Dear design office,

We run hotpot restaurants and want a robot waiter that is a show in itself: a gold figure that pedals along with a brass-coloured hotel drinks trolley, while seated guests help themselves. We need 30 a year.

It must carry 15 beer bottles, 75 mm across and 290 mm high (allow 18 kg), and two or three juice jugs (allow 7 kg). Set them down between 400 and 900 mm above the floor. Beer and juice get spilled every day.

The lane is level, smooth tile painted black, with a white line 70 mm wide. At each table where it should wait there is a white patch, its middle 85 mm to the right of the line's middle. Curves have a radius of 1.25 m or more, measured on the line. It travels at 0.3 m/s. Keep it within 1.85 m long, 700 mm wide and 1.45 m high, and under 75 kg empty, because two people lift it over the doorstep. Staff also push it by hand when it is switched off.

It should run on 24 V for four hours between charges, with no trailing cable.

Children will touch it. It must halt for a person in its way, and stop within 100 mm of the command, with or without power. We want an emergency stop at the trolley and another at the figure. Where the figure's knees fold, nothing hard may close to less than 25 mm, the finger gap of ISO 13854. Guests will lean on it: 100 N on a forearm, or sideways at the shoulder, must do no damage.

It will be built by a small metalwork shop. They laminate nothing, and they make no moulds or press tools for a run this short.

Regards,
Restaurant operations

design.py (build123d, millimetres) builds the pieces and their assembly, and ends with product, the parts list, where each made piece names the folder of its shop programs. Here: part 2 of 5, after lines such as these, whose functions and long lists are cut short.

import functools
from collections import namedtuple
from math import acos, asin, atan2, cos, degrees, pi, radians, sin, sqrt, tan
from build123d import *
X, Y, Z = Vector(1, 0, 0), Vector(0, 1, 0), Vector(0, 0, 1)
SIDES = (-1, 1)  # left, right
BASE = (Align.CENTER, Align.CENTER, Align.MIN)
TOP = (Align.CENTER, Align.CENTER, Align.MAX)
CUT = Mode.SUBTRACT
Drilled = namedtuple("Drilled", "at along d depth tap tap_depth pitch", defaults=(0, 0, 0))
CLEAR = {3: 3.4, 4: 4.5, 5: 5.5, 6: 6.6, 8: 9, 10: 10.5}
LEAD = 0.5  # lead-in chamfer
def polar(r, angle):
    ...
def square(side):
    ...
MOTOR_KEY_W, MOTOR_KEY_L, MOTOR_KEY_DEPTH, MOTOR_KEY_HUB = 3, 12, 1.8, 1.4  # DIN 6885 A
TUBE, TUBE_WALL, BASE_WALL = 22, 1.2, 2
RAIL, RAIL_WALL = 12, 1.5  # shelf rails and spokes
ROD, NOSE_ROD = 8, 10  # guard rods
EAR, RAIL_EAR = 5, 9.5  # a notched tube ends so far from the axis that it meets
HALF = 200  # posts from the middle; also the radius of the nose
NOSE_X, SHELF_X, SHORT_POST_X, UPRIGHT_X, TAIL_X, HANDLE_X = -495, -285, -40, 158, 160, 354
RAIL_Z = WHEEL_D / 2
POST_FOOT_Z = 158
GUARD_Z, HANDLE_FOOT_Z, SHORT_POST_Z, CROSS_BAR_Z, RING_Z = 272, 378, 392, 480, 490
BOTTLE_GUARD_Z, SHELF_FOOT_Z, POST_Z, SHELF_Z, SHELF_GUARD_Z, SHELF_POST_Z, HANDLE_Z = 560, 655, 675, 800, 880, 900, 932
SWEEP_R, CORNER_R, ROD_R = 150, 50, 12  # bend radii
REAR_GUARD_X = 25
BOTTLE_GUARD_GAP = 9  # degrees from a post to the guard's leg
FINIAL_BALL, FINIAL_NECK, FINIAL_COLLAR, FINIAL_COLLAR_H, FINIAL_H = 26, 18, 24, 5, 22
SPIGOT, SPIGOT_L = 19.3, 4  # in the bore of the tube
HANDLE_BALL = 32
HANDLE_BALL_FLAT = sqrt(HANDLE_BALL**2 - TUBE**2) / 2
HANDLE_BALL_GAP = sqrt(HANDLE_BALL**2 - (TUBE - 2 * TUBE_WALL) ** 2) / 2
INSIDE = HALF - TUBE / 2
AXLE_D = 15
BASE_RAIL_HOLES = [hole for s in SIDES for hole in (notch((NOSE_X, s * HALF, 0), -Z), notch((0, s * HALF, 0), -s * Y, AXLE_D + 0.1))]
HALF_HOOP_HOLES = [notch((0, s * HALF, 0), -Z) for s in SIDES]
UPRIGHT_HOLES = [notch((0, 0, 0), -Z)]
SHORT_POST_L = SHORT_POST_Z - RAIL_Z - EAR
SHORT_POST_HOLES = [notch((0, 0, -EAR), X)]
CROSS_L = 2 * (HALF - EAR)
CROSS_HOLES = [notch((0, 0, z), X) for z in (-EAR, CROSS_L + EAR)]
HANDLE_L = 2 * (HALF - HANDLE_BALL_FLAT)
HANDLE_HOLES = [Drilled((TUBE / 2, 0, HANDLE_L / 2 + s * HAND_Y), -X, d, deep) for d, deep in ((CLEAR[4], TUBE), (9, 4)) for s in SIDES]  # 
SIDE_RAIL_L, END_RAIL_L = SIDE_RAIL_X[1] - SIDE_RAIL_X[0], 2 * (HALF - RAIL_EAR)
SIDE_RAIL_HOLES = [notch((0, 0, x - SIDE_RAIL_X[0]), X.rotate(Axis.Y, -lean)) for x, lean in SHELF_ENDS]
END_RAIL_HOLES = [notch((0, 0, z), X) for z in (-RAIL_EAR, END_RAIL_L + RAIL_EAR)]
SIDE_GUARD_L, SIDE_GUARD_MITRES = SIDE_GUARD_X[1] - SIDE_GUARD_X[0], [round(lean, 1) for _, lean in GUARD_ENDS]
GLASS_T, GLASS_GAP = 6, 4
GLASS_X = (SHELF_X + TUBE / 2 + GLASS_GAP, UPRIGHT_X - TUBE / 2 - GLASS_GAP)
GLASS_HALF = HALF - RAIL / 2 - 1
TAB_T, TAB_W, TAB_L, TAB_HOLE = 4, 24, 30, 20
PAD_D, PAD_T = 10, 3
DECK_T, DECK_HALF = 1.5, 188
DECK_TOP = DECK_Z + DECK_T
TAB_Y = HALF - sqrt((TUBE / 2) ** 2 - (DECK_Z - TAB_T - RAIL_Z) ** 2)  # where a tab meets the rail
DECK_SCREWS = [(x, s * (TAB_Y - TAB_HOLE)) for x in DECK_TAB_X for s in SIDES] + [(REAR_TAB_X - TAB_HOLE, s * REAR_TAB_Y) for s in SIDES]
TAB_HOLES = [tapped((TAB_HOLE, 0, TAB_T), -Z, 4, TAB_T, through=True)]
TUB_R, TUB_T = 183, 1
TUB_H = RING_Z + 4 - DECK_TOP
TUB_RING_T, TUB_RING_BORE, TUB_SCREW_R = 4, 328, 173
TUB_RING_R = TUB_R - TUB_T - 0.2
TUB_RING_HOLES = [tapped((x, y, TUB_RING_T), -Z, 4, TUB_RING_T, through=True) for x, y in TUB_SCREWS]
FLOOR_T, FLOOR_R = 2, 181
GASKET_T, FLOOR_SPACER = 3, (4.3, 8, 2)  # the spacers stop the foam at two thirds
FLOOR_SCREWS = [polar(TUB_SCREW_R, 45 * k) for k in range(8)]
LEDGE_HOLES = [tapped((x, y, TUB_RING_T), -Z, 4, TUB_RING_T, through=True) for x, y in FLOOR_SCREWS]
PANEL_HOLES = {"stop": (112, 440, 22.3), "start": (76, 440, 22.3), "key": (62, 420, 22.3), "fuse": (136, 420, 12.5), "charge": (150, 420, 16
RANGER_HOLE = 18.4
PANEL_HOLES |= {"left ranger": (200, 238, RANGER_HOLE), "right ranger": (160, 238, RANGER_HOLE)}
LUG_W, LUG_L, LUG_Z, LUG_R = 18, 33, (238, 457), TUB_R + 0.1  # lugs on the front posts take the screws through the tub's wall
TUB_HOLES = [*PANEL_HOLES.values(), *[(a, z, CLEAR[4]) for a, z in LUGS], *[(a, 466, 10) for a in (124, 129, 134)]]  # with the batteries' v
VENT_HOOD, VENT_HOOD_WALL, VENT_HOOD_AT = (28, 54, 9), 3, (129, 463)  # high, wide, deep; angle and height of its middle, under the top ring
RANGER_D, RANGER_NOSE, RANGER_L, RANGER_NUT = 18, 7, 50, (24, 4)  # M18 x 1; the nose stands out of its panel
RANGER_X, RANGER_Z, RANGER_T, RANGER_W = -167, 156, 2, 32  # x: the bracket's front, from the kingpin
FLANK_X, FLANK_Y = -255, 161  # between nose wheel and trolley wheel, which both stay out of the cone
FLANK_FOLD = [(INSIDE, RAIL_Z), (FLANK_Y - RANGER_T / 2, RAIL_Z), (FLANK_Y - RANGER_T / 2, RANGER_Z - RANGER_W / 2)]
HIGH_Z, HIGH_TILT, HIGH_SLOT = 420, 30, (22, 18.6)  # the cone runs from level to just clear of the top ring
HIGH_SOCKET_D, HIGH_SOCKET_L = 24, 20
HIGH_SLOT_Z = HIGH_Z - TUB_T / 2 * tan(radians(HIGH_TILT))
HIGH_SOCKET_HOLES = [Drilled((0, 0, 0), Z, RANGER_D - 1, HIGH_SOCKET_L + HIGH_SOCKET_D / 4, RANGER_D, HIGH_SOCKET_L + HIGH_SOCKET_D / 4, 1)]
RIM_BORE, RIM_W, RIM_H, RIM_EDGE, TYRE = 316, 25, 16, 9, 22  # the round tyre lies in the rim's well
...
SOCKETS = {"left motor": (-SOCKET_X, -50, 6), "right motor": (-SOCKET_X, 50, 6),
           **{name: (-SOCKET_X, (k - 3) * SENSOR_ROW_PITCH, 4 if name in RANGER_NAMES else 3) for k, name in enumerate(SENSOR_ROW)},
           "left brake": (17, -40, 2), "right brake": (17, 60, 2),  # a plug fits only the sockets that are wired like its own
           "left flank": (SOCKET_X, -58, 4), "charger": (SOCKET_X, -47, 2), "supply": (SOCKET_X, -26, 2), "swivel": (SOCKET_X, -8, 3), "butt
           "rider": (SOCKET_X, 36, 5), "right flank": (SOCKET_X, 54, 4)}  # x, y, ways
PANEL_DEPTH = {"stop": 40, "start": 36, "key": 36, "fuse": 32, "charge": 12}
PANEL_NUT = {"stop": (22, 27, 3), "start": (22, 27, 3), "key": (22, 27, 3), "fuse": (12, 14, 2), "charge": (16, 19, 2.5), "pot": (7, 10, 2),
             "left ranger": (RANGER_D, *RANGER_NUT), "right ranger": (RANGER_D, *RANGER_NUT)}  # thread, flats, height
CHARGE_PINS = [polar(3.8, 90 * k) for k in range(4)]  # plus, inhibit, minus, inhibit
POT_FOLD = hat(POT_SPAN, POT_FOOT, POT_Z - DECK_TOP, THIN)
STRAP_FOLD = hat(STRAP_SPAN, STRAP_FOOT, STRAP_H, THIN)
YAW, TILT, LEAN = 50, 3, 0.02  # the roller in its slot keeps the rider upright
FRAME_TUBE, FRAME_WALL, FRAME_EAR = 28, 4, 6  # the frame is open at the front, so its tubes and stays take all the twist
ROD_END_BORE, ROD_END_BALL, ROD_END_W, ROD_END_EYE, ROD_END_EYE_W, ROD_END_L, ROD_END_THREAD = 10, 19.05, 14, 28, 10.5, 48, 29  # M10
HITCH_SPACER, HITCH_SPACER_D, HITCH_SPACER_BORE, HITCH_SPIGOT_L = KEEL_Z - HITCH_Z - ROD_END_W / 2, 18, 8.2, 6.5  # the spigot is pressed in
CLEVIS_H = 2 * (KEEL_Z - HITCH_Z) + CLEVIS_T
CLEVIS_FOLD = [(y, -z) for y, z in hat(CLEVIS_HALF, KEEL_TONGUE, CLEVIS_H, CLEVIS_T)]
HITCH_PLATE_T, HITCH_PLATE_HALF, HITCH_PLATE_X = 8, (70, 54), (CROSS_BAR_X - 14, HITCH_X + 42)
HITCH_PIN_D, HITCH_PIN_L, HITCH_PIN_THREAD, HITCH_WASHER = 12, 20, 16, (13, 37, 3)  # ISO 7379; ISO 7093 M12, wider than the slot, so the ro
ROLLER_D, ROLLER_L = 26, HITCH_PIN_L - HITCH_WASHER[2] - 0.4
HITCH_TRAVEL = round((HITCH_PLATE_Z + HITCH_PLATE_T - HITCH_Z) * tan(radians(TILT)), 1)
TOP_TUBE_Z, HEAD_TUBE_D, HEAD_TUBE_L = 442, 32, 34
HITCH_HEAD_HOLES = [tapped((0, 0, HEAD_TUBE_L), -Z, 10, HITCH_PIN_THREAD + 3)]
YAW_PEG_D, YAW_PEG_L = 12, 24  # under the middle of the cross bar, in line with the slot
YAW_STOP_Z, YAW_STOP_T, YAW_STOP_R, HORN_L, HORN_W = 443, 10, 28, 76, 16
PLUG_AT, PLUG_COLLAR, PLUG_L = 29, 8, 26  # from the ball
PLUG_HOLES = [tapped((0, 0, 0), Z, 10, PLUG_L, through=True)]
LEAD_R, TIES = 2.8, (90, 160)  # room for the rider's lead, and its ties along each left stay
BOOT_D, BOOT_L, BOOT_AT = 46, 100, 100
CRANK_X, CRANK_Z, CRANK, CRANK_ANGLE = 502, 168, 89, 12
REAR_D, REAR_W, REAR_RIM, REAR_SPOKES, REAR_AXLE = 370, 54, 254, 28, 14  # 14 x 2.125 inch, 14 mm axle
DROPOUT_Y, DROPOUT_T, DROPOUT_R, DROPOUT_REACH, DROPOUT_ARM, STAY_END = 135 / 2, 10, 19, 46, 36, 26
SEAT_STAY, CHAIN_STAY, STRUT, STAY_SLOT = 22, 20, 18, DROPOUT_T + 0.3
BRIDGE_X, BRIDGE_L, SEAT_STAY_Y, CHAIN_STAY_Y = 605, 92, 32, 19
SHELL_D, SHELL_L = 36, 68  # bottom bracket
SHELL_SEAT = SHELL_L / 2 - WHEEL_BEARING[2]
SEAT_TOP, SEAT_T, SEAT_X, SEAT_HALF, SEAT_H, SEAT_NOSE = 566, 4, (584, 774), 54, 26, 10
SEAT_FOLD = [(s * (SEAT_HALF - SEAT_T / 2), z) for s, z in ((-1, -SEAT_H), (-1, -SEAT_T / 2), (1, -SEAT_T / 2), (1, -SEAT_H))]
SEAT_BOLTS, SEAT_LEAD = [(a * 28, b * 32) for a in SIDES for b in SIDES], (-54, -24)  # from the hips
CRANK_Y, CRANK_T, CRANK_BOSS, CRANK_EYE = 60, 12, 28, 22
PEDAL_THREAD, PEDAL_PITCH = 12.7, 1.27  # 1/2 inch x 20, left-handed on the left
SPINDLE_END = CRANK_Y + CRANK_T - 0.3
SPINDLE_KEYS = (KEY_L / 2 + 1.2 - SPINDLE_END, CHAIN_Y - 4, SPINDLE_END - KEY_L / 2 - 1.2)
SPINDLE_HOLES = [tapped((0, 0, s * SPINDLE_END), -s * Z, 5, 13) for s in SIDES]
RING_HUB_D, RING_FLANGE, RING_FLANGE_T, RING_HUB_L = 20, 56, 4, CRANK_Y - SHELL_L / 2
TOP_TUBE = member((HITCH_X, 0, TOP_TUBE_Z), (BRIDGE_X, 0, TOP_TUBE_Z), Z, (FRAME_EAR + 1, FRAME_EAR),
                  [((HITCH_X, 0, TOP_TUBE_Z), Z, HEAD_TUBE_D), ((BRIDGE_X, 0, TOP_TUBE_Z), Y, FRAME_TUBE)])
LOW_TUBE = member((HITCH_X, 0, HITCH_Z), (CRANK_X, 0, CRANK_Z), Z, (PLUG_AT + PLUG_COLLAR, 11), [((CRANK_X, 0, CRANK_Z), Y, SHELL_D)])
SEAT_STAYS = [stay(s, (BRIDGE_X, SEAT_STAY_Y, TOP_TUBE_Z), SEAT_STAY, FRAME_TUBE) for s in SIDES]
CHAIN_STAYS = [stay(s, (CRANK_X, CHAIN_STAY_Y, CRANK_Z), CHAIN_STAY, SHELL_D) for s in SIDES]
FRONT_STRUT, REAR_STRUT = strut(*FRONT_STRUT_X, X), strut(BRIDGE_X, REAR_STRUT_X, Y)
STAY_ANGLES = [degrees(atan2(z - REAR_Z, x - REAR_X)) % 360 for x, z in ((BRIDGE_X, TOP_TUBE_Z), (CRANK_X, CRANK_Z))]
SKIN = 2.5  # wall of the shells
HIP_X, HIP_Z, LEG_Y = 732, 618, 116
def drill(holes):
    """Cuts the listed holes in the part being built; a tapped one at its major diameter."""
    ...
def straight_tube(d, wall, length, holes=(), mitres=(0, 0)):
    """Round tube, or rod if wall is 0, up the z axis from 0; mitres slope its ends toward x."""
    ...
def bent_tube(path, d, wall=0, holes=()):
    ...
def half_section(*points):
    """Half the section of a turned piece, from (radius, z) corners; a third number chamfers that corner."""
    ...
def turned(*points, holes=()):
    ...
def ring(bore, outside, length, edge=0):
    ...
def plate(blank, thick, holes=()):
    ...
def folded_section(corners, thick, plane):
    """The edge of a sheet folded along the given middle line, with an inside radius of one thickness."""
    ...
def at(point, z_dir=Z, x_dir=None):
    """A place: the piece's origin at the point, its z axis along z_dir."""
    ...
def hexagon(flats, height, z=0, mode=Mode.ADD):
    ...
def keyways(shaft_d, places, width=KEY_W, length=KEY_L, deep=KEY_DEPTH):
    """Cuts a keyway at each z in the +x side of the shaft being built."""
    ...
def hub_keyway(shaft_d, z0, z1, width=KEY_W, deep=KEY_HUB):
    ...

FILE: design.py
# ---------------------------------------------------------------- trolley frame
def base_rail_path():
    with BuildLine() as path:
        FilletPolyline((NOSE_X + EAR, -HALF), (TAIL_X, -HALF), (TAIL_X, HALF), (NOSE_X + EAR, HALF), radius=CORNER_R)
    return path.wire()


def make_base_rail():
    return bent_tube(base_rail_path(), TUBE, BASE_WALL, BASE_RAIL_HOLES)


def nose_path(short):
    """Half a circle round the nose that ends so much short of the posts' axes."""
    gap = degrees(asin(short / HALF))
    with BuildLine() as path:
        CenterArc((0, 0), HALF, 90 + gap, 180 - 2 * gap)
    return path.wire()


def make_half_hoop():
    return bent_tube(nose_path(EAR), TUBE, TUBE_WALL, HALF_HOOP_HOLES)


def make_nose_guard():
    return bent_tube(nose_path(TUBE / 2), NOSE_ROD)


def make_front_post():
    return straight_tube(TUBE, TUBE_WALL, POST_Z - POST_FOOT_Z)


def make_short_post():
    return straight_tube(TUBE, TUBE_WALL, SHORT_POST_L, SHORT_POST_HOLES)


def shelf_upright_path():
    run = SHELF_X - NOSE_X
    with BuildLine(Plane.XZ) as path:
        FilletPolyline((EAR, 0), (run, 0), (run, SHELF_POST_Z - SHELF_FOOT_Z), radius=SWEEP_R)
    return Wire(path.line.edges())


def make_shelf_upright():
    return bent_tube(shelf_upright_path(), TUBE, TUBE_WALL, UPRIGHT_HOLES)


def handle_upright_path():
    run, rise = UPRIGHT_X - SHORT_POST_X, HANDLE_Z - HANDLE_FOOT_Z
    with BuildLine(Plane.XZ) as path:
        FilletPolyline((EAR, 0), (run, 0), (run, rise), (HANDLE_X - SHORT_POST_X - HANDLE_BALL_GAP, rise), radius=SWEEP_R)
    return Wire(path.line.edges())


def make_handle_upright():
    return bent_tube(handle_upright_path(), TUBE, TUBE_WALL, UPRIGHT_HOLES)


def make_handle_bar():
    return straight_tube(TUBE, TUBE_WALL, HANDLE_L, HANDLE_HOLES)


def make_cross_bar():
    return straight_tube(TUBE, TUBE_WALL, CROSS_L, CROSS_HOLES)


def make_bearer():
    return straight_tube(TUBE, TUBE_WALL, CROSS_L, CROSS_HOLES)


def make_nose_bearer():
    return straight_tube(TUBE, TUBE_WALL, CROSS_L, NOSE_BEARER_HOLES)


def make_shelf_side_rail():
    return straight_tube(RAIL, RAIL_WALL, SIDE_RAIL_L, SIDE_RAIL_HOLES)


def make_shelf_end_rail():
    return straight_tube(RAIL, RAIL_WALL, END_RAIL_L, END_RAIL_HOLES)


def make_side_guard():
    return straight_tube(ROD, 0, SIDE_GUARD_L, mitres=SIDE_GUARD_MITRES)


def make_end_guard():
    return straight_tube(ROD, 0, 2 * INSIDE)


def bottle_guard_path():
    """An arc above the top ring, turned down to a leg at each end."""
    top, start = BOTTLE_GUARD_Z - RING_Z, 90 + BOTTLE_GUARD_GAP + degrees(ROD_R / HALF)
    with BuildLine() as path:
        arc = CenterArc((0, 0, top), HALF, start, 360 - 2 * start)
        for end, out in ((arc @ 0, -(arc % 0)), (arc @ 1, arc % 1)):
            knee = end + (out - Z) * ROD_R
            TangentArc(end, knee, tangent=out)
            Line(knee, (knee.X, knee.Y, TUBE / 2))
    return path.wire()


def make_bottle_guard():
    return bent_tube(bottle_guard_path(), ROD)


def rear_guard_path():
    top = GUARD_Z - RAIL_Z
    with BuildLine() as path:
        middle = REAR_GUARD_X + 3 * ROD_R
        for y in (-HALF, HALF):
            FilletPolyline((REAR_GUARD_X, y, TUBE / 2), (REAR_GUARD_X, y, top), (middle, y, top), radius=ROD_R)
        FilletPolyline((middle, -HALF, top), (TAIL_X - RAIL, -HALF, top), (TAIL_X - RAIL, HALF, top), (middle, HALF, top), radius=2 * ROD_R)
    return path.wire()


def make_rear_guard():
    return bent_tube(rear_guard_path(), ROD)


def make_finial():
    neck_z = FINIAL_H - sqrt(FINIAL_BALL**2 - FINIAL_NECK**2) / 2
    with BuildPart() as finial:
        revolve(half_section((0, -SPIGOT_L), (SPIGOT / 2, -SPIGOT_L), (SPIGOT / 2, 0), (FINIAL_COLLAR / 2, 0), (FINIAL_COLLAR / 2, FINIAL_COLLAR_H, 1.5),
                             (FINIAL_NECK / 2, FINIAL_COLLAR_H), (FINIAL_NECK / 2, neck_z), (0, neck_z)), Axis.Z)
        with Locations((0, 0, FINIAL_H)):
            Sphere(FINIAL_BALL / 2)
    return finial.part


def make_handle_ball():
    with BuildPart() as ball:
        Sphere(HANDLE_BALL / 2)
        split(bisect_by=Plane.XY.offset(-HANDLE_BALL_FLAT))
        with Locations((0, 0, -HANDLE_BALL_FLAT)):
            Cylinder(SPIGOT / 2, SPIGOT_L, align=TOP)
    return ball.part


def tab_blank():
    with BuildSketch() as blank:
        Rectangle(TAB_L, TAB_W, align=(Align.MIN, Align.CENTER))
        fillet(blank.vertices().group_by(Axis.X)[-1], 8)
    return blank.sketch


def make_deck_tab():
    return plate(tab_blank(), TAB_T, TAB_HOLES)


def tub_rest_blank():
    """About the middle of the nose; its outer end follows the hoop."""
    with BuildSketch() as blank:
        with Locations((TAB_Y, 0)):
            RectangleRounded(2 * TAB_L, TAB_W, 8)
        Circle(TAB_Y, mode=Mode.INTERSECT)
        with Locations((TUB_SCREW_R, 0)):
            Circle(CLEAR[5] / 2, mode=CUT)
    return blank.sketch


def make_tub_rest():
    return plate(tub_rest_blank(), TAB_T)


def tub_lug_blank():
    with BuildSketch() as blank:
        Circle(LUG_W / 2)
        Rectangle(LUG_L, LUG_W, align=(Align.MIN, Align.CENTER))
        Circle(CLEAR[5] / 2, mode=CUT)
    return blank.sketch


def make_tub_lug():
    return plate(tub_lug_blank(), TAB_T)


def make_glass_clip():
    return plate(tab_blank(), TAB_T)


def make_glass_pad():
    with BuildPart() as pad:
        Cylinder(PAD_D / 2, PAD_T, align=TOP)
    return pad.part


def make_glass_shelf():
    with BuildPart() as glass:
        with BuildSketch():
            RectangleRounded(GLASS_X[1] - GLASS_X[0], 2 * GLASS_HALF, 12)
        extrude(amount=GLASS_T)
    return glass.part


def deck_blank():
    with BuildSketch() as blank:
        with BuildLine():
            tail = TAIL_X - HALF + DECK_HALF
            FilletPolyline((NOSE_X, -DECK_HALF), (tail, -DECK_HALF), (tail, DECK_HALF), (NOSE_X, DECK_HALF), radius=CORNER_R - HALF + DECK_HALF)
            ThreePointArc((NOSE_X, DECK_HALF), (NOSE_X - DECK_HALF, 0), (NOSE_X, -DECK_HALF))
        make_face()
        with Locations(DECK_SCREWS + BEARER_SCREWS):
            Circle(CLEAR[4] / 2, mode=CUT)
        for x, y, d in DECK_TUB_HOLES:
            with Locations((NOSE_X + x, y)):
                Circle(d / 2, mode=CUT)
    return blank.sketch


def make_deck():
    return plate(deck_blank(), DECK_T)


# ---------------------------------------------------------------- tub
def make_tub():
    with BuildPart() as tub:
        Cylinder(TUB_R, TUB_H, align=BASE)
        Cylinder(TUB_R - TUB_T, TUB_H, align=BASE, mode=CUT)
        drill(Drilled((*polar(TUB_R + 1, a), z - DECK_TOP), polar(-1, a), d, 4) for a, z, d in TUB_HOLES)
        with BuildSketch(Plane.YZ.offset(-TUB_R)):  # for the high ranger
            with Locations((0, HIGH_SLOT_Z - DECK_TOP)):
                SlotOverall(*HIGH_SLOT, rotation=90)
        extrude(amount=4 * TUB_T, mode=CUT)
    return tub.part


def make_ranger_socket():
    return straight_tube(HIGH_SOCKET_D, 0, HIGH_SOCKET_L, HIGH_SOCKET_HOLES, (0, HIGH_TILT))


def make_vent_hood():
    """Keeps drips off the batteries' vents and is open below; the origin is on the tub's wall, with x up."""
    high, wide, deep = VENT_HOOD
    with BuildPart() as hood:
        Box(high, wide, 2 * deep)
        fillet(hood.faces().sort_by(Axis.Z)[-1].edges(), 2)
        with Locations((-VENT_HOOD_WALL, 0, 0)):
            Box(high, wide - 2 * VENT_HOOD_WALL, 2 * (deep - VENT_HOOD_WALL), mode=CUT)
        with Locations((0, 0, -TUB_R)):  # its rim follows the wall
            Cylinder(TUB_R + 0.1, 2 * high, rotation=(0, 90, 0), mode=CUT)
    return hood.part


def tub_ring_blank():
    with BuildSketch() as blank:
        Circle(TUB_RING_R)
        Circle(TUB_RING_BORE / 2, mode=CUT)
    return blank.sketch


def make_tub_ring():  # the tub's foot
    return plate(tub_ring_blank(), TUB_RING_T, TUB_RING_HOLES)


def make_floor_ledge():
    return plate(tub_ring_blank(), TUB_RING_T, LEDGE_HOLES)


def floor_blank(bore=0, hole=CLEAR[4]):
    with BuildSketch() as blank:
        Circle(FLOOR_R)
        if bore:
            Circle(bore / 2, mode=CUT)
        with Locations(FLOOR_SCREWS):
            Circle(hole / 2, mode=CUT)
    return blank.sketch


def make_raised_floor():
    return plate(floor_blank(), FLOOR_T)


def make_floor_gasket():
    return plate(floor_blank(TUB_RING_BORE, FLOOR_SPACER[1]), GASKET_T)


# ---------------------------------------------------------------- spoked wheels
def make_axle():
    relief, width = M10_RELIEF
    journal = WHEEL_BEARING[0] / 2
    end = [(AXLE_D / 2, AXLE_SHOULDER), (journal, AXLE_SHOULDER), (journal, AXLE_JOURNAL, LEAD), (relief / 2, AXLE_JOURNAL),
           (relief / 2, AXLE_JOURNAL + width), (5, AXLE_JOURNAL + width), (5, AXLE_END, 1), (0, AXLE_END)]
    return turned(*[(r, -z, *edge) for r, z, *edge in end[::-1]], *end)


def rim_path():
    with BuildLine() as path:
        CenterArc((0, 0), RIM_R, 0, 360)
    return path.wire()


def rim_section():
    """A stock rim extrusion about its middle; x points away from the axle."""
    with BuildSketch() as section:
        Rectangle(RIM_H, RIM_W)
        fillet(section.vertices().group_by(Axis.X)[0], RIM_EDGE)
        with Locations((TYRE_R - RIM_R, 0)):
            Circle(TYRE / 2 + 0.02, mode=CUT)
    return section.sketch


def make_rim():
    with BuildPart() as rim:
        with BuildSketch(Plane.XZ):
            with Locations((RIM_R, 0)):
                add(rim_section())
        revolve(axis=Axis.Z)
    return rim.part


def make_trolley_tyre():
    with BuildPart() as tyre:
        Torus(TYRE_R, TYRE / 2)
    return tyre.part


def make_spoke():
    return straight_tube(RAIL, 0, SPOKE_L)


def make_wheel_hub():
    seat = WHEEL_SEAT / 2
    return turned((BEARING_SHOULDER / 2, 0), (HUB_BARREL / 2, 0, 1), (HUB_BARREL / 2, HUB_L - HUB_W), (HUB_D / 2, HUB_L - HUB_W, 1), (HUB_D / 2, HUB_L, 1),
                  (seat, HUB_L, LEAD), (seat, LIP), (BEARING_SHOULDER / 2, LIP), holes=HUB_HOLES)


def make_hub_cap():
    spigot = WHEEL_BEARING[1] / 2 - 0.05
    with BuildPart() as cap:
        revolve(half_section((BEARING_SHOULDER / 2, -CAP_SPIGOT), (spigot, -CAP_SPIGOT, LEAD), (spigot, 0), (CAP_D / 2, 0), (CAP_D / 2, CAP_T, 1), (CAP_DOME / 2, CAP_T),
                             (CAP_DOME / 2, CAP_DOME_H, 3), (CAP_NECK / 2, CAP_DOME_H), (CAP_NECK / 2, CAP_BALL_Z), (0, CAP_BALL_Z), (0, CAP_BORE_H),
                             (CAP_BORE / 2, CAP_BORE_H), (CAP_BORE / 2, 0), (BEARING_SHOULDER / 2, 0)), Axis.Z)
        with Locations((0, 0, CAP_BALL_Z)):
            Sphere(CAP_BALL / 2)
        drill(CAP_HOLES)
    return cap.part


def make_inner_spacer():
    return ring(WHEEL_BEARING[0] + 0.2, 16, BEARING_GAP, 0.3)


def make_outer_spacer():
    return ring(BEARING_SHOULDER, WHEEL_BEARING[1] - 0.2, BEARING_GAP, 0.3)


# ---------------------------------------------------------------- the load
def make_bottle():
    r = BOTTLE_D / 2
    with BuildPart() as bottle:
        with BuildSketch(Plane.XZ):
            with BuildLine():
                FilletPolyline((0, 0), (r, 0), (r, 150), radius=6)
                Spline((r, 150), (22, 200), (13, BOTTLE_H - 12), tangents=((0, 1), (-0.06, 1)))
                Polyline((13, BOTTLE_H - 12), (14.5, BOTTLE_H - 10), (14.5, BOTTLE_H), (0, BOTTLE_H), (0, 0))
            make_face()
        revolve(axis=Axis.Z)
    return bottle.part


def make_jug():
    with BuildPart() as jug:
        with BuildSketch(Plane.XZ):
            with BuildLine():
                Line((0, 0), (60, 0))
                Spline((60, 0), (74, 30), (65, 95), (48, 162), (55, 200))
                Polyline((55, 200), (50, 205), (11, 210), (11, 224), (0, 226), (0, 0))
            make_face()
        revolve(axis=Axis.Z)
        with BuildLine(Plane.XZ) as handle:
            FilletPolyline((42, 178), (90, 178), (94, 88), radius=26)
        with BuildSketch(Plane.YZ.offset(42)):
            with Locations((0, 178)):
                Circle(7)
        sweep(path=handle.line)
    return jug.part


# ---------------------------------------------------------------- keel
def through(points, d, z, depth):
    return [Drilled((x, y, z), -Z, d, depth) for x, y in points]


def make_keel():
    with BuildPart() as keel:
        extrude(folded_section(KEEL_FOLD, KEEL_T, Plane.YZ.offset(KEEL_X[0])), KEEL_X[1] - KEEL_X[0], dir=X)
        with BuildSketch():  # tongues to the nose rail and the hitch
            with BuildLine():
                front = NOSE_X - sqrt((HALF + 4) ** 2 - KEEL_TONGUE**2)
                FilletPolyline((front, -KEEL_TONGUE), (CLEVIS_X[1], -KEEL_TONGUE), (CLEVIS_X[1], KEEL_TONGUE), (front, KEEL_TONGUE), radius=12)
                ThreePointArc((front, KEEL_TONGUE), (NOSE_X - HALF - 4, 0), (front, -KEEL_TONGUE))
            make_face()
            with Locations((HITCH_X, 0)):
                Circle(HITCH_LUG_R)
        extrude(amount=KEEL_T, dir=-Z)
        drill(through([(NOSE_X + x, y) for x, y in square(BOLT_SQUARE)] + CLEVIS_BOLTS + [(HITCH_X, 0)], CLEAR[8], 0, KEEL_T))
        drill(through([(NOSE_X, 0)], KEEL_BORE, 0, KEEL_T) + KEEL_HOLES)
    return keel.part


def make_hitch_connector():
    """An M8 in-line socket with the plug screwed into it; the origin is in the clip."""
    r, joint = INLINE_D / 2, (INLINE_REAR - INLINE_FRONT) / 2
    return turned((0, -INLINE_FRONT), (r, -INLINE_FRONT, 1.5), (r, joint - 1), (r - 1, joint - 1), (r - 1, joint + 1), (r, joint + 1), (r, INLINE_REAR, 1.5), (0, INLINE_REAR))


def make_stop_peg():
    return straight_tube(PEG_D, 0, PEG_L)


def ranger_bracket_blank():
    """About the ranger; x points up to the keel."""
    with BuildSketch() as blank:
        Circle(RANGER_W / 2)
        Rectangle(KEEL_Z - RANGER_Z, RANGER_W, align=(Align.MIN, Align.CENTER))
        Circle(RANGER_HOLE / 2, mode=CUT)
    return blank.sketch


def make_ranger_bracket():
    return plate(ranger_bracket_blank(), RANGER_T)


def make_flank_bracket():
    with BuildPart() as bracket:
        extrude(folded_section(FLANK_FOLD, RANGER_T, Plane.YZ), RANGER_W / 2, both=True)
        fillet(bracket.edges().filter_by(Axis.Y).group_by(Axis.Z)[0], RANGER_W / 2 - 2)
        drill([Drilled((0, FLANK_Y, RANGER_Z), -Y, RANGER_HOLE, RANGER_T)])
    return bracket.part


def make_ranger():
    """The origin is the outside of the panel; the sound leaves along +z."""
    r = RANGER_D / 2
    return turned((0, RANGER_NOSE - RANGER_L), (r, RANGER_NOSE - RANGER_L, 2), (r, RANGER_NOSE), (r - 1.5, RANGER_NOSE), (r - 1.5, RANGER_NOSE - 1), (0, RANGER_NOSE - 1))


# ---------------------------------------------------------------- nose unit
def make_drive_plate():
    with BuildPart() as drive:
        extrude(folded_section(DRIVE_FOLD, DRIVE_T, Plane.YZ.offset(DRIVE_X[0])), DRIVE_X[1] - DRIVE_X[0], dir=X)
        fillet(drive.edges().filter_by(Axis.Y).group_by(Axis.Z)[0], 24)
        for points, d in (([(0, 0)], KING_PILOT + 0.3), (KING_SCREWS, CLEAR[5]), (BUFFERS, CLEAR[8])):
            drill(through(points, d, DRIVE_TOP, DRIVE_T))
        for points, d in (([(0, 0)], CARRIER_SPIGOT + 0.3), (CARRIER_SCREWS, CLEAR[4])):
            drill(Drilled((TRAIL + x, s * DRIVE_Y, NOSE_Z + z), -s * Y, d, DRIVE_T) for s in SIDES for x, z in points)
        drill(DRIVE_HOLES)
    return drive.part


def drive_rib_blank():
    with BuildSketch() as blank:
        Rectangle(2 * (DRIVE_Y - DRIVE_T) - 0.4, DRIVE_RIB_H, align=(Align.CENTER, Align.MAX))
        chamfer(blank.vertices().group_by(Axis.Y)[-1], DRIVE_T + 1)
    return blank.sketch


def make_drive_rib():
    return plate(drive_rib_blank(), DRIVE_T)


def make_motor_bracket():
    """A bell whose two bores line the motor's boss up with the carrier's spigot; the motor's face lies on z = 0."""
    pilot, bore, r = (MOTOR_BOSS + PILOT_PLAY) / 2, CARRIER_SPIGOT / 2, MOTOR_BRACKET_D / 2
    return turned((pilot, 0), (r, 0, LEAD), (r, MOTOR_BRACKET_L, LEAD), (bore, MOTOR_BRACKET_L, LEAD), (bore, MOTOR_BRACKET_FLOOR), (pilot, MOTOR_BRACKET_FLOOR),
                  holes=MOTOR_BRACKET_HOLES + MOTOR_BRACKET_TAPS)

def make_gear_motor():
    r, can = MOTOR_D / 2, -GEARBOX_L - MOTOR_L
    with BuildPart() as motor:
        revolve(half_section((0, can - ENCODER_L), (r - 2, can - ENCODER_L, 1), (r - 2, can), (r - 0.1, can, 1), (r - 0.1, -GEARBOX_L - 1), (r - 1, -GEARBOX_L - 1), (r - 1, -GEARBOX_L), (r, -GEARBOX_L),
                             (r, 0, 0.4), (MOTOR_BOSS / 2, 0), (MOTOR_BOSS / 2, 2.5, 0.4), (MOTOR_SHOULDER / 2 + 0.1, 2.5), (MOTOR_SHOULDER / 2 + 0.1, -8), (0, -8)), Axis.Z)
        with Locations([(s * (MOTOR_PLUG[0] - 4), 0, MOTOR_PLUG[1]) for s in SIDES]):  # six-way plug, on either side of the encoder
            Box(8, 15, 6)
        drill(through(MOTOR_SCREWS, 4, 0, 8))
    return motor.part


def make_gear_motor_shaft():
    r, shoulder = MOTOR_SHAFT / 2, MOTOR_SHOULDER / 2
    with BuildPart() as shaft:
        revolve(half_section((0, -7.9), (shoulder, -7.9), (shoulder, COUPLING_Z), (r, COUPLING_Z), (r, MOTOR_SHAFT_L, 0.4), (0, MOTOR_SHAFT_L)), Axis.Z)
        keyways(MOTOR_SHAFT, [MOTOR_KEY], MOTOR_KEY_W, MOTOR_KEY_L, MOTOR_KEY_DEPTH)
    return shaft.part


def jaws(angles):
    """The coupling's jaws, seen along its axis."""
    with BuildSketch() as section:
        for a in angles:
            Polygon((0, 0), polar(COUPLING_D, a - JAW_ANGLE / 2), polar(COUPLING_D, a + JAW_ANGLE / 2), align=None)
        Circle(COUPLING_D / 2, mode=Mode.INTERSECT)
        Circle(JAW_BORE / 2, mode=CUT)
    return section.sketch


def make_coupling_hub(bore, key_w, key_hub):
    """Its back lies on z = 0, with keyway and set screw toward +x."""
    with BuildPart() as hub:
        revolve(half_section((bore / 2, 0), (COUPLING_D / 2, 0, LEAD), (COUPLING_D / 2, COUPLING_HUB), (bore / 2, COUPLING_HUB)), Axis.Z)
        with BuildSketch(Plane.XY.offset(COUPLING_HUB)):
            add(jaws((45, 225)))
        extrude(amount=COUPLING_GAP - 1, dir=Z)
        hub_keyway(bore, 0, COUPLING_HUB, key_w, key_hub)
        drill([Drilled((0, 0, COUPLING_HUB / 2), X, 4, COUPLING_D / 2)])
    return hub.part


def make_coupling_spider():
    with BuildPart() as spider:
        add(ring(JAW_BORE - 6, COUPLING_D - 1, COUPLING_GAP))
        extrude(jaws(range(45, 360, 90)), COUPLING_GAP, dir=Z, mode=CUT)
    return spider.part


def bearing_carrier(groove):
    """With the circlip's groove at the given diameter; the flange lies on z = 0."""
    seat, mouth, spigot, clip = WHEEL_SEAT / 2, WHEEL_BEARING[1] / 2 + 0.1, (CARRIER_SPIGOT - PILOT_PLAY) / 2, -BORE_CIRCLIP_T - 0.1
    with BuildPart() as carrier:
        revolve(half_section((mouth, -CARRIER_SPIGOT_L, LEAD), (spigot, -CARRIER_SPIGOT_L, LEAD), (spigot, 0), (CARRIER_FLANGE / 2, 0, LEAD), (CARRIER_FLANGE / 2, CARRIER_FLANGE_T, LEAD),
                             (CARRIER_D / 2, CARRIER_FLANGE_T), (CARRIER_D / 2, BEARING_STACK + LIP, 1), (BEARING_SHOULDER / 2, BEARING_STACK + LIP), (BEARING_SHOULDER / 2, BEARING_STACK),
                             (seat, BEARING_STACK), (seat, 0), (mouth, clip)), Axis.Z)
        drill([Drilled((0, 0, clip), Z, groove, -clip), *CARRIER_HOLES])
    return carrier.part


def make_bearing_carrier():
    return bearing_carrier(BORE_GROOVE)


def make_carrier_circlip():
    r = BORE_GROOVE / 2
    with BuildPart() as clip:
        with BuildSketch():
            Circle(r)
            Circle(r - 2.6, mode=CUT)
            with Locations([polar(r - 2.5, -90 + s * 22) for s in SIDES]):  # lugs for the pliers
                Circle(2.3)
                Circle(1, mode=CUT)
            Rectangle(4, r, align=(Align.CENTER, Align.MAX), mode=CUT)
        extrude(amount=BORE_CIRCLIP_T)
    return clip.part


def make_wheel_shaft():
    r = SHAFT_D / 2
    with BuildPart() as shaft:
        revolve(half_section((0, -SHAFT_STUB), (r, -SHAFT_STUB, LEAD), (r, -DRIVE_T), (SHAFT_COLLAR / 2, -DRIVE_T), (SHAFT_COLLAR / 2, 0), (r, 0), (r, SHAFT_END, LEAD), (0, SHAFT_END)), Axis.Z)
        drill(SHAFT_HOLES)
        keyways(SHAFT_D, [STUB_KEY, SHAFT_KEY])
    return shaft.part


def make_nose_hub():
    with BuildPart() as hub:
        revolve(half_section((NOSE_HUB_CUP / 2, 0, LEAD), (NOSE_HUB_FLANGE / 2, 0, LEAD), (NOSE_HUB_FLANGE / 2, NOSE_DISC_T + 1), (NOSE_HUB_D / 2, NOSE_DISC_T + 1), (NOSE_HUB_D / 2, NOSE_HUB_L, 1),
                             (SHAFT_D / 2 + 0.01, NOSE_HUB_L), (SHAFT_D / 2 + 0.01, NOSE_HUB_WEB, LEAD), (NOSE_HUB_CUP / 2, NOSE_HUB_WEB)), Axis.Z)
        hub_keyway(SHAFT_D, NOSE_HUB_WEB, NOSE_HUB_L)
        drill(NOSE_HUB_HOLES)
    return hub.part


def nose_disc_blank():
    with BuildSketch() as blank:
        Circle(NOSE_HUB_FLANGE / 2)
        Circle(NOSE_DISC_BORE / 2, mode=CUT)
        with Locations(NOSE_DISC_SCREWS):
            Circle(CLEAR[4] / 2, mode=CUT)
    return blank.sketch


def make_nose_disc():
    return plate(nose_disc_blank(), NOSE_DISC_T)


def make_nose_tyre():
    r, rim, seat, step = NOSE_WHEEL_D / 2, NOSE_HUB_FLANGE / 2 + 0.3, 0.97 * NOSE_HUB_D / 2, NOSE_DISC_T + 1
    with BuildPart() as tyre:
        revolve(half_section((seat, step), (rim, step), (rim, 0), (r, 0, 7), (r, NOSE_WHEEL_W, 7), (rim, NOSE_WHEEL_W), (rim, NOSE_HUB_L), (seat, NOSE_HUB_L)), Axis.Z)
        for z, start in ((0, 0), (NOSE_WHEEL_W, 180 / TREADS)):
            with Locations((0, 0, z)), PolarLocations(r, TREADS, start):
                Box(20, 5, 0.7 * NOSE_WHEEL_W, mode=CUT)
    return tyre.part


def make_kingpin():
    journal, seat, stub = KING_JOURNAL / 2, (KING_BEARING[0] + BEARING_PRESS) / 2, KING_STUB[0] / 2
    step, clip, top = CIRCLIP_Z - KING_BEARING[2] - 1, CIRCLIP_Z + CIRCLIP_T + 0.1, KING_TOP - KING_STUB[1]
    with BuildPart() as kingpin:
        revolve(half_section((0, 1 - DRIVE_T), (KING_PILOT / 2, 1 - DRIVE_T, LEAD), (KING_PILOT / 2, 0), (KING_FLANGE / 2, 0, LEAD), (KING_FLANGE / 2, KING_FLANGE_T, LEAD), (journal, KING_FLANGE_T),
                             (journal, step, 1), (seat, step), (seat, CIRCLIP_Z), (CIRCLIP_GROOVE / 2, CIRCLIP_Z), (CIRCLIP_GROOVE / 2, clip), (seat, clip), (seat, top, 1), (stub, top),
                             (stub, KING_TOP, LEAD), (0, KING_TOP)), Axis.Z)
        drill(KING_HOLES)
        with Locations((0, -POT_FLAT - stub, KING_TOP)):
            Box(2 * stub, 2 * stub, POT_FLAT_L, align=TOP, mode=CUT)
    return kingpin.part


def make_kingpin_housing():
    recess, bush, seat, flange = THRUST[1] / 2 + 0.5, KING_BUSH[1] / 2, HOUSING_H - KING_BEARING[2], HOUSING_H - HOUSING_FLANGE_T
    bore = (KING_BEARING[1] - BEARING_PRESS) / 2
    return turned((recess, 0, LEAD), (HOUSING_D / 2, 0, 1), (HOUSING_D / 2, flange), (HOUSING_FLANGE / 2, flange, 1), (HOUSING_FLANGE / 2, HOUSING_H, LEAD), (bore, HOUSING_H, LEAD),
                  (bore, seat), (KEEL_BORE / 2, seat), (KEEL_BORE / 2, seat - 14), (bush, seat - 14, LEAD), (bush, HOUSING_RECESS), (recess, HOUSING_RECESS), holes=HOUSING_HOLES)


def make_kingpin_bush():
    """A wrapped bush is sold oversize for an H7 bore."""
    return ring(KING_BUSH[0] + 0.05, KING_BUSH[1] + 0.04, KING_BUSH[2])


def make_thrust_shaft_washer():
    return ring(THRUST[0], THRUST[1] - 0.4, 2.7)


def make_thrust_housing_washer():
    """The washer with the ring of balls under it."""
    with BuildPart() as washer:
        revolve(half_section((10.5, 7.3), (THRUST[1] / 2, 7.3), (THRUST[1] / 2, THRUST[2]), (10.5, THRUST[2])), Axis.Z)
        with Locations((0, 0, 5.25)), PolarLocations(sum(THRUST[:2]) / 4, 13):
            Sphere(2.5)
    return washer.part


def make_circlip():
    with BuildPart() as clip:
        with BuildSketch():
            Circle(CIRCLIP_GROOVE / 2 + 2.1)
            with Locations([polar(CIRCLIP_GROOVE / 2 + 1.9, -90 + s * 20) for s in SIDES]):  # lugs for the pliers
                Circle(2)
                Circle(0.85, mode=CUT)
            Circle(CIRCLIP_GROOVE / 2, mode=CUT)
            Rectangle(3.3, 15, align=(Align.CENTER, Align.MAX), mode=CUT)
        extrude(amount=CIRCLIP_T)
    return clip.part


def make_buffer():
    return turned((0, -BUFFER_STUD), (4, -BUFFER_STUD, 0.8), (4, 0), (BUFFER_D / 2, 0), (BUFFER_D / 2, BUFFER_H, 1), (0, BUFFER_H))


def make_sensor_bracket():
    with BuildPart() as bracket:
        extrude(folded_section(SENSOR_FOLD, SENSOR_T, Plane.XZ), SENSOR_ARM_HALF, both=True)
        with Locations((SENSOR_X, 0, SENSOR_Z)):  # wing for the mark reader
            Box(SENSOR_T, MARK_Y + SENSOR[1] / 2, SENSOR_WING_TOP - SENSOR_Z, align=Align.MIN)
        fillet(bracket.edges().filter_by(Axis.X).group_by(Axis.Y)[-1], 6)
        drill(through(SENSOR_ARM_SCREWS, CLEAR[4], DRIVE_TOP + SENSOR_T, SENSOR_T))
        with BuildSketch(Plane.YZ.offset(SENSOR_X)):  # slots set the sensors' height
            with Locations([(y, SENSOR_Z + z) for y in SENSOR_YS for z in SENSOR_SCREWS]):
                SlotOverall(12, CLEAR[4], rotation=90)
        extrude(amount=SENSOR_T, mode=CUT)
    return bracket.part


def make_line_sensor():
    """The origin is the foot of its back; it looks down."""
    with BuildPart() as sensor:
        Box(*SENSOR, align=(Align.MAX, Align.CENTER, Align.MIN))
        fillet(sensor.edges().filter_by(Axis.Y).group_by(Axis.X)[0], 6)
        with Locations((-SENSOR[0] / 2, 0, 0)):
            Cylinder(11, 3, align=TOP)  # lens
        with Locations((-SENSOR[0] / 4, 0, SENSOR[2])):
            Cylinder(5, 4, align=BASE)  # plug
        drill(Drilled((0, 0, z), -X, 4, 8) for z in SENSOR_SCREWS)
    return sensor.part


# ---------------------------------------------------------------- in the tub
def make_pot_bracket():
    with BuildPart() as bracket:
        extrude(folded_section(POT_FOLD, THIN, Plane.XZ), POT_HALF, both=True)
        drill(through([(0, 0)], POT_BUSH + 0.3, POT_Z - DECK_TOP, THIN) + through([(s * POT_SCREW_X, 0) for s in SIDES], CLEAR[4], THIN, THIN))
        drill(through([(-POT_LUG_R, 0)], 3, POT_Z - DECK_TOP, THIN))
    return bracket.part


def make_pot():
    with BuildPart() as pot:
        revolve(half_section((0, -8.5), (POT_D / 2, -8.5, 1), (POT_D / 2, 0), (POT_BUSH / 2, 0), (POT_BUSH / 2, POT_BUSH_L), (POT_SHAFT / 2 + 0.05, POT_BUSH_L), (POT_SHAFT / 2 + 0.05, -2), (0, -2)), Axis.Z)
        with Locations((POT_D / 2 + 3, 0, -3)):
            Box(10, 13, 1.5)  # terminals
        with Locations((-POT_LUG_R, 0, 0)):
            Box(0.8, 2.8, 5)  # locating lug
    return pot.part


def make_pot_shaft():
    with BuildPart() as shaft:
        revolve(half_section((0, -1.9), (POT_SHAFT / 2, -1.9), (POT_SHAFT / 2, POT_SHAFT_L, 0.3), (0, POT_SHAFT_L)), Axis.Z)
        with Locations((0, POT_FLAT + POT_SHAFT / 2, POT_SHAFT_L)):
            Box(POT_SHAFT, POT_SHAFT, POT_FLAT_L, align=TOP, mode=CUT)
    return shaft.part


def make_pot_coupling():
    """Oldham coupling; its set screws look toward -y."""
    bore, r, far = POT_SHAFT / 2, OLDHAM_D / 2, OLDHAM_L - OLDHAM_HUB
    return turned((bore, 0), (r, 0, LEAD), (r, OLDHAM_HUB), (r - 0.5, OLDHAM_HUB), (r - 0.5, far), (r, far), (r, OLDHAM_L, LEAD), (bore, OLDHAM_L), (bore, far), (0, far), (0, OLDHAM_HUB),
                  (bore, OLDHAM_HUB), holes=[Drilled((0, 0, z), -Y, 3, r) for z in OLDHAM_SCREWS])


def make_battery():
    with BuildPart() as battery:
        Box(*BATTERY, align=BASE)
        fillet(battery.edges().filter_by(Axis.Z), 3)
        with Locations([(TERMINAL[0], s * TERMINAL[1], BATTERY[2]) for s in SIDES]):
            Box(12, 6.3, TERMINAL[2], align=BASE)  # 6.3 mm tabs with their plugs
    return battery.part


def battery_frame_blank():
    with BuildSketch() as blank:
        Rectangle(2 * FRAME_HALF[0], 2 * FRAME_HALF[1])
        Circle(FRAME_R, mode=Mode.INTERSECT)
        with Locations([(0, s * BATTERY_Y) for s in SIDES]):
            RectangleRounded(BATTERY[0] + 1, BATTERY[1] + 1, 2, mode=CUT)
        Rectangle(2 * POT_FOOT + 6, 2 * BATTERY_Y, mode=CUT)
        with Locations(STRAP_SCREWS):
            Circle(CLEAR[4] / 2, mode=CUT)
    return blank.sketch


def make_battery_frame():
    return plate(battery_frame_blank(), FRAME_T)


def make_battery_strap():
    with BuildPart() as strap:
        extrude(folded_section(STRAP_FOLD, THIN, Plane.XZ), STRAP_HALF, both=True)
        drill(through([(BOX_X + x, 0) for x in BOX_STUD_X], 4, STRAP_H, THIN) + through([(s * STRAP_SCREW_X, 0) for s in SIDES], CLEAR[4], THIN, THIN))
    return strap.part


def make_battery_pad():
    with BuildPart() as pad:
        Box(*BATTERY_PAD, align=TOP)
    return pad.part


def make_box_stud():
    return turned((0, 0), (2, 0), (2, 12, 0.4), (0, 12))


def make_control_box():
    with BuildPart() as box:
        with BuildSketch():
            RectangleRounded(*BOX[:2], 6)
        extrude(amount=BOX[2])
        with BuildSketch(Plane.XY.offset(BOX_FLOOR)):
            RectangleRounded(BOX[0] - 2 * SKIN, BOX[1] - 2 * SKIN, 6 - SKIN)
        extrude(amount=BOX[2], mode=CUT)
        for points, top, r in ((BOARD_SCREWS, BOARD_Z, 3.5), (LID_SCREWS, BOX[2], 4.5)):
            with Locations(points):
                Cylinder(r, top, align=BASE)
            drill(through(points, 2.3, top, 9))
        for k, turn in enumerate((0, 90)):
            reach = (BOX[k] - BOARD[k]) / 2 + BOARD_REST - 1
            with PolarLocations((BOX[k] - reach) / 2 - 1, 2, turn):
                Box(reach, SKIN, BOARD_Z, align=BASE)
        with Locations((0, 0, BOX[2])):  # the leads leave under the lid
            Box(BOX[0], BOX_SLOT[0], BOX_SLOT[1], align=TOP, mode=CUT)
        drill(through(BOX_STUDS, CLEAR[4], BOX_FLOOR, BOX_FLOOR))
    return box.part


def lid_blank():
    with BuildSketch() as blank:
        RectangleRounded(BOX[0] + 16, BOX[1] + 4, 8)  # eaves keep drips off the slots
        with Locations(LID_SCREWS):
            Circle(CLEAR[3] / 2, mode=CUT)
    return blank.sketch


def make_box_lid():
    return plate(lid_blank(), LID_T)


def make_controller_board():
    with BuildPart() as board:
        Box(*BOARD, BOARD_T, align=BASE)
        x, y, _ = SOCKETS["supply"]
        drill(through(BOARD_SCREWS, 3.2, BOARD_T, BOARD_T) + through([(x, y + s * SUPPLY_PITCH / 2) for s in SIDES], 1.7, BOARD_T, BOARD_T))
    return board.part


def make_connector(ways, pitch=SOCKET_PITCH, width=SOCKET_W):
    """A keyed socket with its plug in it."""
    with BuildPart() as connector:
        Box(width, (ways + 1) * pitch, 7, align=BASE)
        Box(width - 1.6, (ways + 1) * pitch - 2, SOCKET_H, align=BASE)
        with Locations((width / 2 - 0.8, 0, 7)):
            Box(1.2, pitch, 3, align=BASE)  # key
    return connector.part


def panel_body(thread, depth, bezel, high):
    """The origin is the outside of the panel; the terminals lie at -z."""
    return turned((0, -depth), (thread / 2 - 1, -depth, 1), (thread / 2 - 1, -10), (thread / 2, -10), (thread / 2, 0), (bezel / 2, 0), (bezel / 2, high, 1), (0, high))


def make_stop_button():
    return panel_body(22, PANEL_DEPTH["stop"], 29.5, 11)


def make_stop_button_head():
    with BuildPart() as head:
        revolve(half_section((0, 11), (9, 11), (9, 18), (20, 18), (20, 30), (0, 30)), Axis.Z)
        fillet(head.edges().group_by(Axis.Z)[-1], 8)
    return head.part


def make_start_button():
    with BuildPart() as button:
        add(panel_body(22, PANEL_DEPTH["start"], 30, 10))
        with Locations((0, 0, 10)):  # the button lies sunk in its collar
            Cylinder(12, 1.5, align=TOP, mode=CUT)
    return button.part


def make_key_switch():
    with BuildPart() as switch:
        add(panel_body(22, PANEL_DEPTH["key"], 30, 6))
        with Locations((0, 0, 6)):
            Box(2, 20, 22, align=BASE)  # key
    return switch.part


def make_fuse_holder():
    return panel_body(12, PANEL_DEPTH["fuse"], 16, 10)


def make_charging_socket():
    with BuildPart() as socket:
        add(panel_body(16, PANEL_DEPTH["charge"], 19, 8))
        with Locations(CHARGE_PINS):  # the live contacts lie sunk
            Cylinder(1.1, 8, align=BASE, mode=CUT)
    return socket.part


def wall_place(angle, z):
    """On the outside of the tub, with x up."""
    return Pos(NOSE_X, 0, z) * at(polar(TUB_R, angle), polar(1, angle), Z)


def inside_wall(place, flats):
    """Inside the tub, where a nut's flats meet the curved wall."""
    return place * at((0, 0, sqrt((TUB_R - TUB_T) ** 2 - (flats / 2) ** 2) - TUB_R), -Z, X)


def panel_place(name):
    return wall_place(*PANEL_HOLES[name][:2])


def panel_nut_place(name):
    return inside_wall(panel_place(name), PANEL_NUT[name][1])


def make_grommet(bore, hole, flange, lip, sheet):
    return turned((bore / 2, -sheet - lip), (hole / 2 + 1, -sheet - lip, 1.4), (hole / 2 + 1, -sheet), (hole / 2, -sheet), (hole / 2, 0), (flange / 2, 0), (flange / 2, lip, 1), (bore / 2, lip))


# ---------------------------------------------------------------- hitch
def make_clevis():
    with BuildPart() as clevis:
        extrude(folded_section(CLEVIS_FOLD, CLEVIS_T, Plane.YZ.offset(CLEVIS_X[0])), CLEVIS_X[1] - CLEVIS_X[0], dir=X)
        with Locations((HITCH_X, 0, -CLEVIS_H)):
            Cylinder(HITCH_LUG_R, CLEVIS_T, align=BASE)
        drill(through(CLEVIS_BOLTS, CLEAR[8], 0, CLEVIS_T) + through([(HITCH_X, 0)], CLEAR[8], CLEVIS_T - CLEVIS_H, CLEVIS_T))
    return clevis.part


def make_hitch_spacer():
    bore, spigot, r = HITCH_SPACER_BORE / 2, ROD_END_BORE / 2 + 0.015, HITCH_SPACER_D / 2
    return turned((bore, -HITCH_SPIGOT_L), (spigot, -HITCH_SPIGOT_L, 0.3), (spigot, 0), (r, 0, 2), (r, HITCH_SPACER, LEAD), (bore, HITCH_SPACER))


def make_rod_end():
    """The bore runs along x and the stud points to +z."""
    with BuildPart() as eye:
        Cylinder(ROD_END_EYE / 2, ROD_END_EYE_W, rotation=(0, 90, 0))
        fillet(eye.edges().filter_by(GeomType.CIRCLE), 1.5)
        revolve(half_section((0, 11), (5, 11), (5, ROD_END_L, 1), (0, ROD_END_L)), Axis.Z)
        Sphere(ROD_END_BALL / 2 + 0.03, mode=CUT)
    return eye.part


def make_rod_end_ball():
    with BuildPart() as ball:
        Sphere(ROD_END_BALL / 2)
        Box(ROD_END_BALL, ROD_END_BALL, ROD_END_W, mode=Mode.INTERSECT)
        Cylinder(ROD_END_BORE / 2, ROD_END_W, mode=CUT)
    return ball.part


def hitch_plate_blank():
    (x0, x1), (wide, narrow) = HITCH_PLATE_X, HITCH_PLATE_HALF
    with BuildSketch() as blank:
        Polygon((x0 - HITCH_X, -wide), (x1 - HITCH_X, -narrow), (x1 - HITCH_X, narrow), (x0 - HITCH_X, wide), align=None)
        fillet(blank.vertices(), 8)
        SlotCenterToCenter(2 * HITCH_TRAVEL, ROLLER_D + 0.3, mode=CUT)
    return blank.sketch


def make_hitch_plate():
    return plate(hitch_plate_blank(), HITCH_PLATE_T)


def make_yaw_peg():
    return straight_tube(YAW_PEG_D, 0, YAW_PEG_L)


def yaw_stop_blank():
    """Two horns on the hitch head. At full yaw the flank of one lies along the slot, so it meets the peg squarely at any tilt."""
    with BuildSketch() as blank:
        with Locations(Rot(0, 0, 180 - YAW) * Pos(0, -YAW_PEG_D / 2)):
            RectangleRounded(HORN_L, HORN_W, 3, align=(Align.MIN, Align.MAX))
        mirror(about=Plane.XZ)
        Circle(YAW_STOP_R)
        split(bisect_by=Plane.YZ, keep=Keep.BOTTOM)
        fillet(blank.vertices().sort_by_distance((0, 0, 0))[:2], YAW_STOP_T / 2)
        Circle(HEAD_TUBE_D / 2 + 0.15, mode=CUT)
    return blank.sketch


def make_yaw_stop():
    return plate(yaw_stop_blank(), YAW_STOP_T)


def make_hitch_head():
    return turned((0, 0), (HEAD_TUBE_D / 2, 0, 1), (HEAD_TUBE_D / 2, HEAD_TUBE_L, 1), (0, HEAD_TUBE_L), holes=HITCH_HEAD_HOLES)


def make_hitch_roller():
    return ring(HITCH_PIN_D + 0.15, ROLLER_D, ROLLER_L, LEAD)


def make_hitch_pin():
    """ISO 7379 shoulder screw; the origin is the shoulder."""
    with BuildPart() as pin:
        revolve(half_section((0, -HITCH_PIN_THREAD), (5, -HITCH_PIN_THREAD, 1), (5, 0), (HITCH_PIN_D / 2, 0), (HITCH_PIN_D / 2, HITCH_PIN_L), (9, HITCH_PIN_L), (9, HITCH_PIN_L + 8, 0.8),
                             (0, HITCH_PIN_L + 8)), Axis.Z)
        hexagon(6, 5, HITCH_PIN_L + 3, CUT)
    return pin.part


def make_hitch_plug():
    r = FRAME_TUBE / 2
    bore = r - FRAME_WALL - 0.15
    return turned((0, 0), (r, 0, LEAD), (r, PLUG_COLLAR), (bore, PLUG_COLLAR), (bore, PLUG_L, 1), (0, PLUG_L), holes=PLUG_HOLES)


def make_cable_boot():  # the lead is laid in through the sleeve's self-sealing slit
    bore = 0.97 * FRAME_TUBE / 2
    return turned((bore, 0), (BOOT_D / 2, 0, 2), (BOOT_D / 2, BOOT_L, 2), (bore, BOOT_L), holes=[Drilled((FRAME_TUBE / 2 + LEAD_R, 0, 0), Z, 2 * LEAD_R, BOOT_L)])


# ---------------------------------------------------------------- bicycle frame
def frame_tube(d, cut):
    return straight_tube(d, FRAME_WALL, cut.length, cut.holes, cut.mitres)


def make_top_tube():
    return frame_tube(FRAME_TUBE, TOP_TUBE)


def make_low_tube():
    return frame_tube(FRAME_TUBE, LOW_TUBE)


def make_stay_bridge():
    return straight_tube(FRAME_TUBE, FRAME_WALL, BRIDGE_L)


def stay_slot(cut):
    """Ends (x, z) of the middle line of the slot for the dropout, which lies square to the notch."""
    straddle = (DROPOUT_REACH - STAY_END) / 2
    across = Vector(cut.holes[0].along)
    return [(-across.Z * t, cut.length - straddle + across.X * t) for t in (-straddle - 0.3, straddle + STAY_SLOT)]


def slotted_stay(d, cut):
    inner, outer = stay_slot(cut)
    with BuildPart() as tube:
        add(frame_tube(d, cut))
        with BuildSketch(Plane.XZ):
            SlotCenterPoint((Vector(inner) + Vector(outer)) / 2, outer, STAY_SLOT)
        extrude(amount=d, both=True, mode=CUT)
    return tube.part


def make_seat_stay():
    return slotted_stay(SEAT_STAY, SEAT_STAYS[1])


def make_chain_stay():
    return slotted_stay(CHAIN_STAY, CHAIN_STAYS[1])


def make_cable_tie(d):
    """Round a tube of diameter d and the lead on its +x side."""
    with BuildPart() as tie:
        with BuildSketch():
            for wall, mode in ((1, Mode.ADD), (0, CUT)):
                with BuildSketch(mode=mode):
                    slope = asin((d / 2 - LEAD_R) / (d / 2 + LEAD_R))
                    Circle(d / 2 + wall)
                    with Locations((d / 2 + LEAD_R, 0)):
                        Circle(LEAD_R + wall)
                    flank = [(x + (r + wall) * sin(slope), (r + wall) * cos(slope)) for x, r in ((0, d / 2), (d / 2 + LEAD_R, LEAD_R))]
                    Polygon(*[(x, -y) for x, y in flank], *flank[::-1], align=None)
        extrude(amount=2.5)
    return tie.part


def make_front_strut():
    return frame_tube(STRUT, FRONT_STRUT)


def make_rear_strut():
    return frame_tube(STRUT, REAR_STRUT)


def dropout_blank():
    with BuildSketch() as blank:
        with Locations((4, 0)):
            SlotCenterToCenter(8, 2 * DROPOUT_R)
        with Locations([Rot(0, 0, a) for a in STAY_ANGLES]):
            Rectangle(DROPOUT_REACH, DROPOUT_ARM, align=(Align.MIN, Align.CENTER))
        with Locations((DROPOUT_R - 2, 0)):  # the axle slides back to tension the chain
            SlotCenterToCenter(2 * DROPOUT_R, REAR_AXLE + 0.3, mode=CUT)
    return blank.sketch


def make_dropout():
    return plate(dropout_blank(), DROPOUT_T)


def bracket_shell(bore):
    """With its bearing seats at the given bore; they are finished once the frame is welded."""
    seat = bore / 2
    end = [(SHELL_D / 2, SHELL_L / 2, LEAD), (seat, SHELL_L / 2, LEAD + WHEEL_SEAT / 2 - seat), (seat, SHELL_SEAT), (BEARING_SHOULDER / 2 + 1, SHELL_SEAT)]
    return turned(*[(r, -z, *edge) for r, z, *edge in end[::-1]], *end)


def make_bracket_shell():
    return bracket_shell(WHEEL_SEAT)


def make_seat():
    with BuildPart() as seat:
        extrude(folded_section(SEAT_FOLD, SEAT_T, Plane.YZ.offset(SEAT_X[0] + SEAT_NOSE - HIP_X)), SEAT_X[1] - SEAT_X[0] - SEAT_NOSE, dir=X)
        with BuildSketch():
            with Locations((SEAT_X[0] + 2 * SEAT_NOSE - HIP_X, 0)):
                RectangleRounded(4 * SEAT_NOSE, 1.5 * SEAT_HALF, SEAT_NOSE - 1)
        extrude(amount=SEAT_T, dir=-Z)
        with BuildSketch():  # slots set the rider's distance from the pedals
            with Locations(SEAT_BOLTS):
                SlotOverall(16, CLEAR[5])
            with Locations(SEAT_LEAD):
                Circle(LEAD_HOLE / 2)
        extrude(amount=SEAT_T, dir=-Z, mode=CUT)
    return seat.part


# ---------------------------------------------------------------- crank, chain and rear wheel
def pedal_point(side, y):
    return Vector(CRANK_X - side * CRANK * sin(radians(CRANK_ANGLE)), side * y, CRANK_Z + side * CRANK * cos(radians(CRANK_ANGLE)))

def make_crank_spindle():
    r = SHAFT_D / 2
    end = [(SHAFT_COLLAR / 2, SHELL_SEAT), (r, SHELL_SEAT), (r, SPINDLE_END, LEAD), (0, SPINDLE_END)]
    with BuildPart() as spindle:
        revolve(half_section(*[(r, -z, *edge) for r, z, *edge in end[::-1]], *end), Axis.Z)
        drill(SPINDLE_HOLES)
        keyways(SHAFT_D, SPINDLE_KEYS)
    return spindle.part


def make_crank_spacer():
    return ring(SHAFT_D + 0.2, SHAFT_COLLAR, RING_HUB_L, 0.3)


def crank_blank(side):
    """Both keyways point to +x, so the left arm points the other way."""
    slope = asin((CRANK_BOSS - CRANK_EYE) / 2 / CRANK)
    boss_end, eye_end = ((side * (x + d / 2 * sin(slope)), d / 2 * cos(slope)) for x, d in ((0, CRANK_BOSS), (CRANK, CRANK_EYE)))
    with BuildSketch() as blank:
        with BuildLine():
            for s in SIDES:
                Line((boss_end[0], s * boss_end[1]), (eye_end[0], s * eye_end[1]))
            ThreePointArc(boss_end, (-side * CRANK_BOSS / 2, 0), (boss_end[0], -boss_end[1]))
            ThreePointArc(eye_end, (side * (CRANK + CRANK_EYE / 2), 0), (eye_end[0], -eye_end[1]))
        make_face()
    return blank.sketch


def crank_holes(side):
    return [Drilled((0, 0, CRANK_T), -Z, SHAFT_D + 0.02, CRANK_T), Drilled((side * CRANK, 0, CRANK_T), -Z, 11.5, CRANK_T, PEDAL_THREAD, CRANK_T, side * PEDAL_PITCH)]


def crank_arm(side):
    with BuildPart() as arm:
        extrude(crank_blank(side), CRANK_T, dir=Z)
        drill(crank_holes(side))
        hub_keyway(SHAFT_D, 0, CRANK_T)
    return arm.part


def make_left_crank():
    return crank_arm(-1)


def make_right_crank():
    return crank_arm(1)
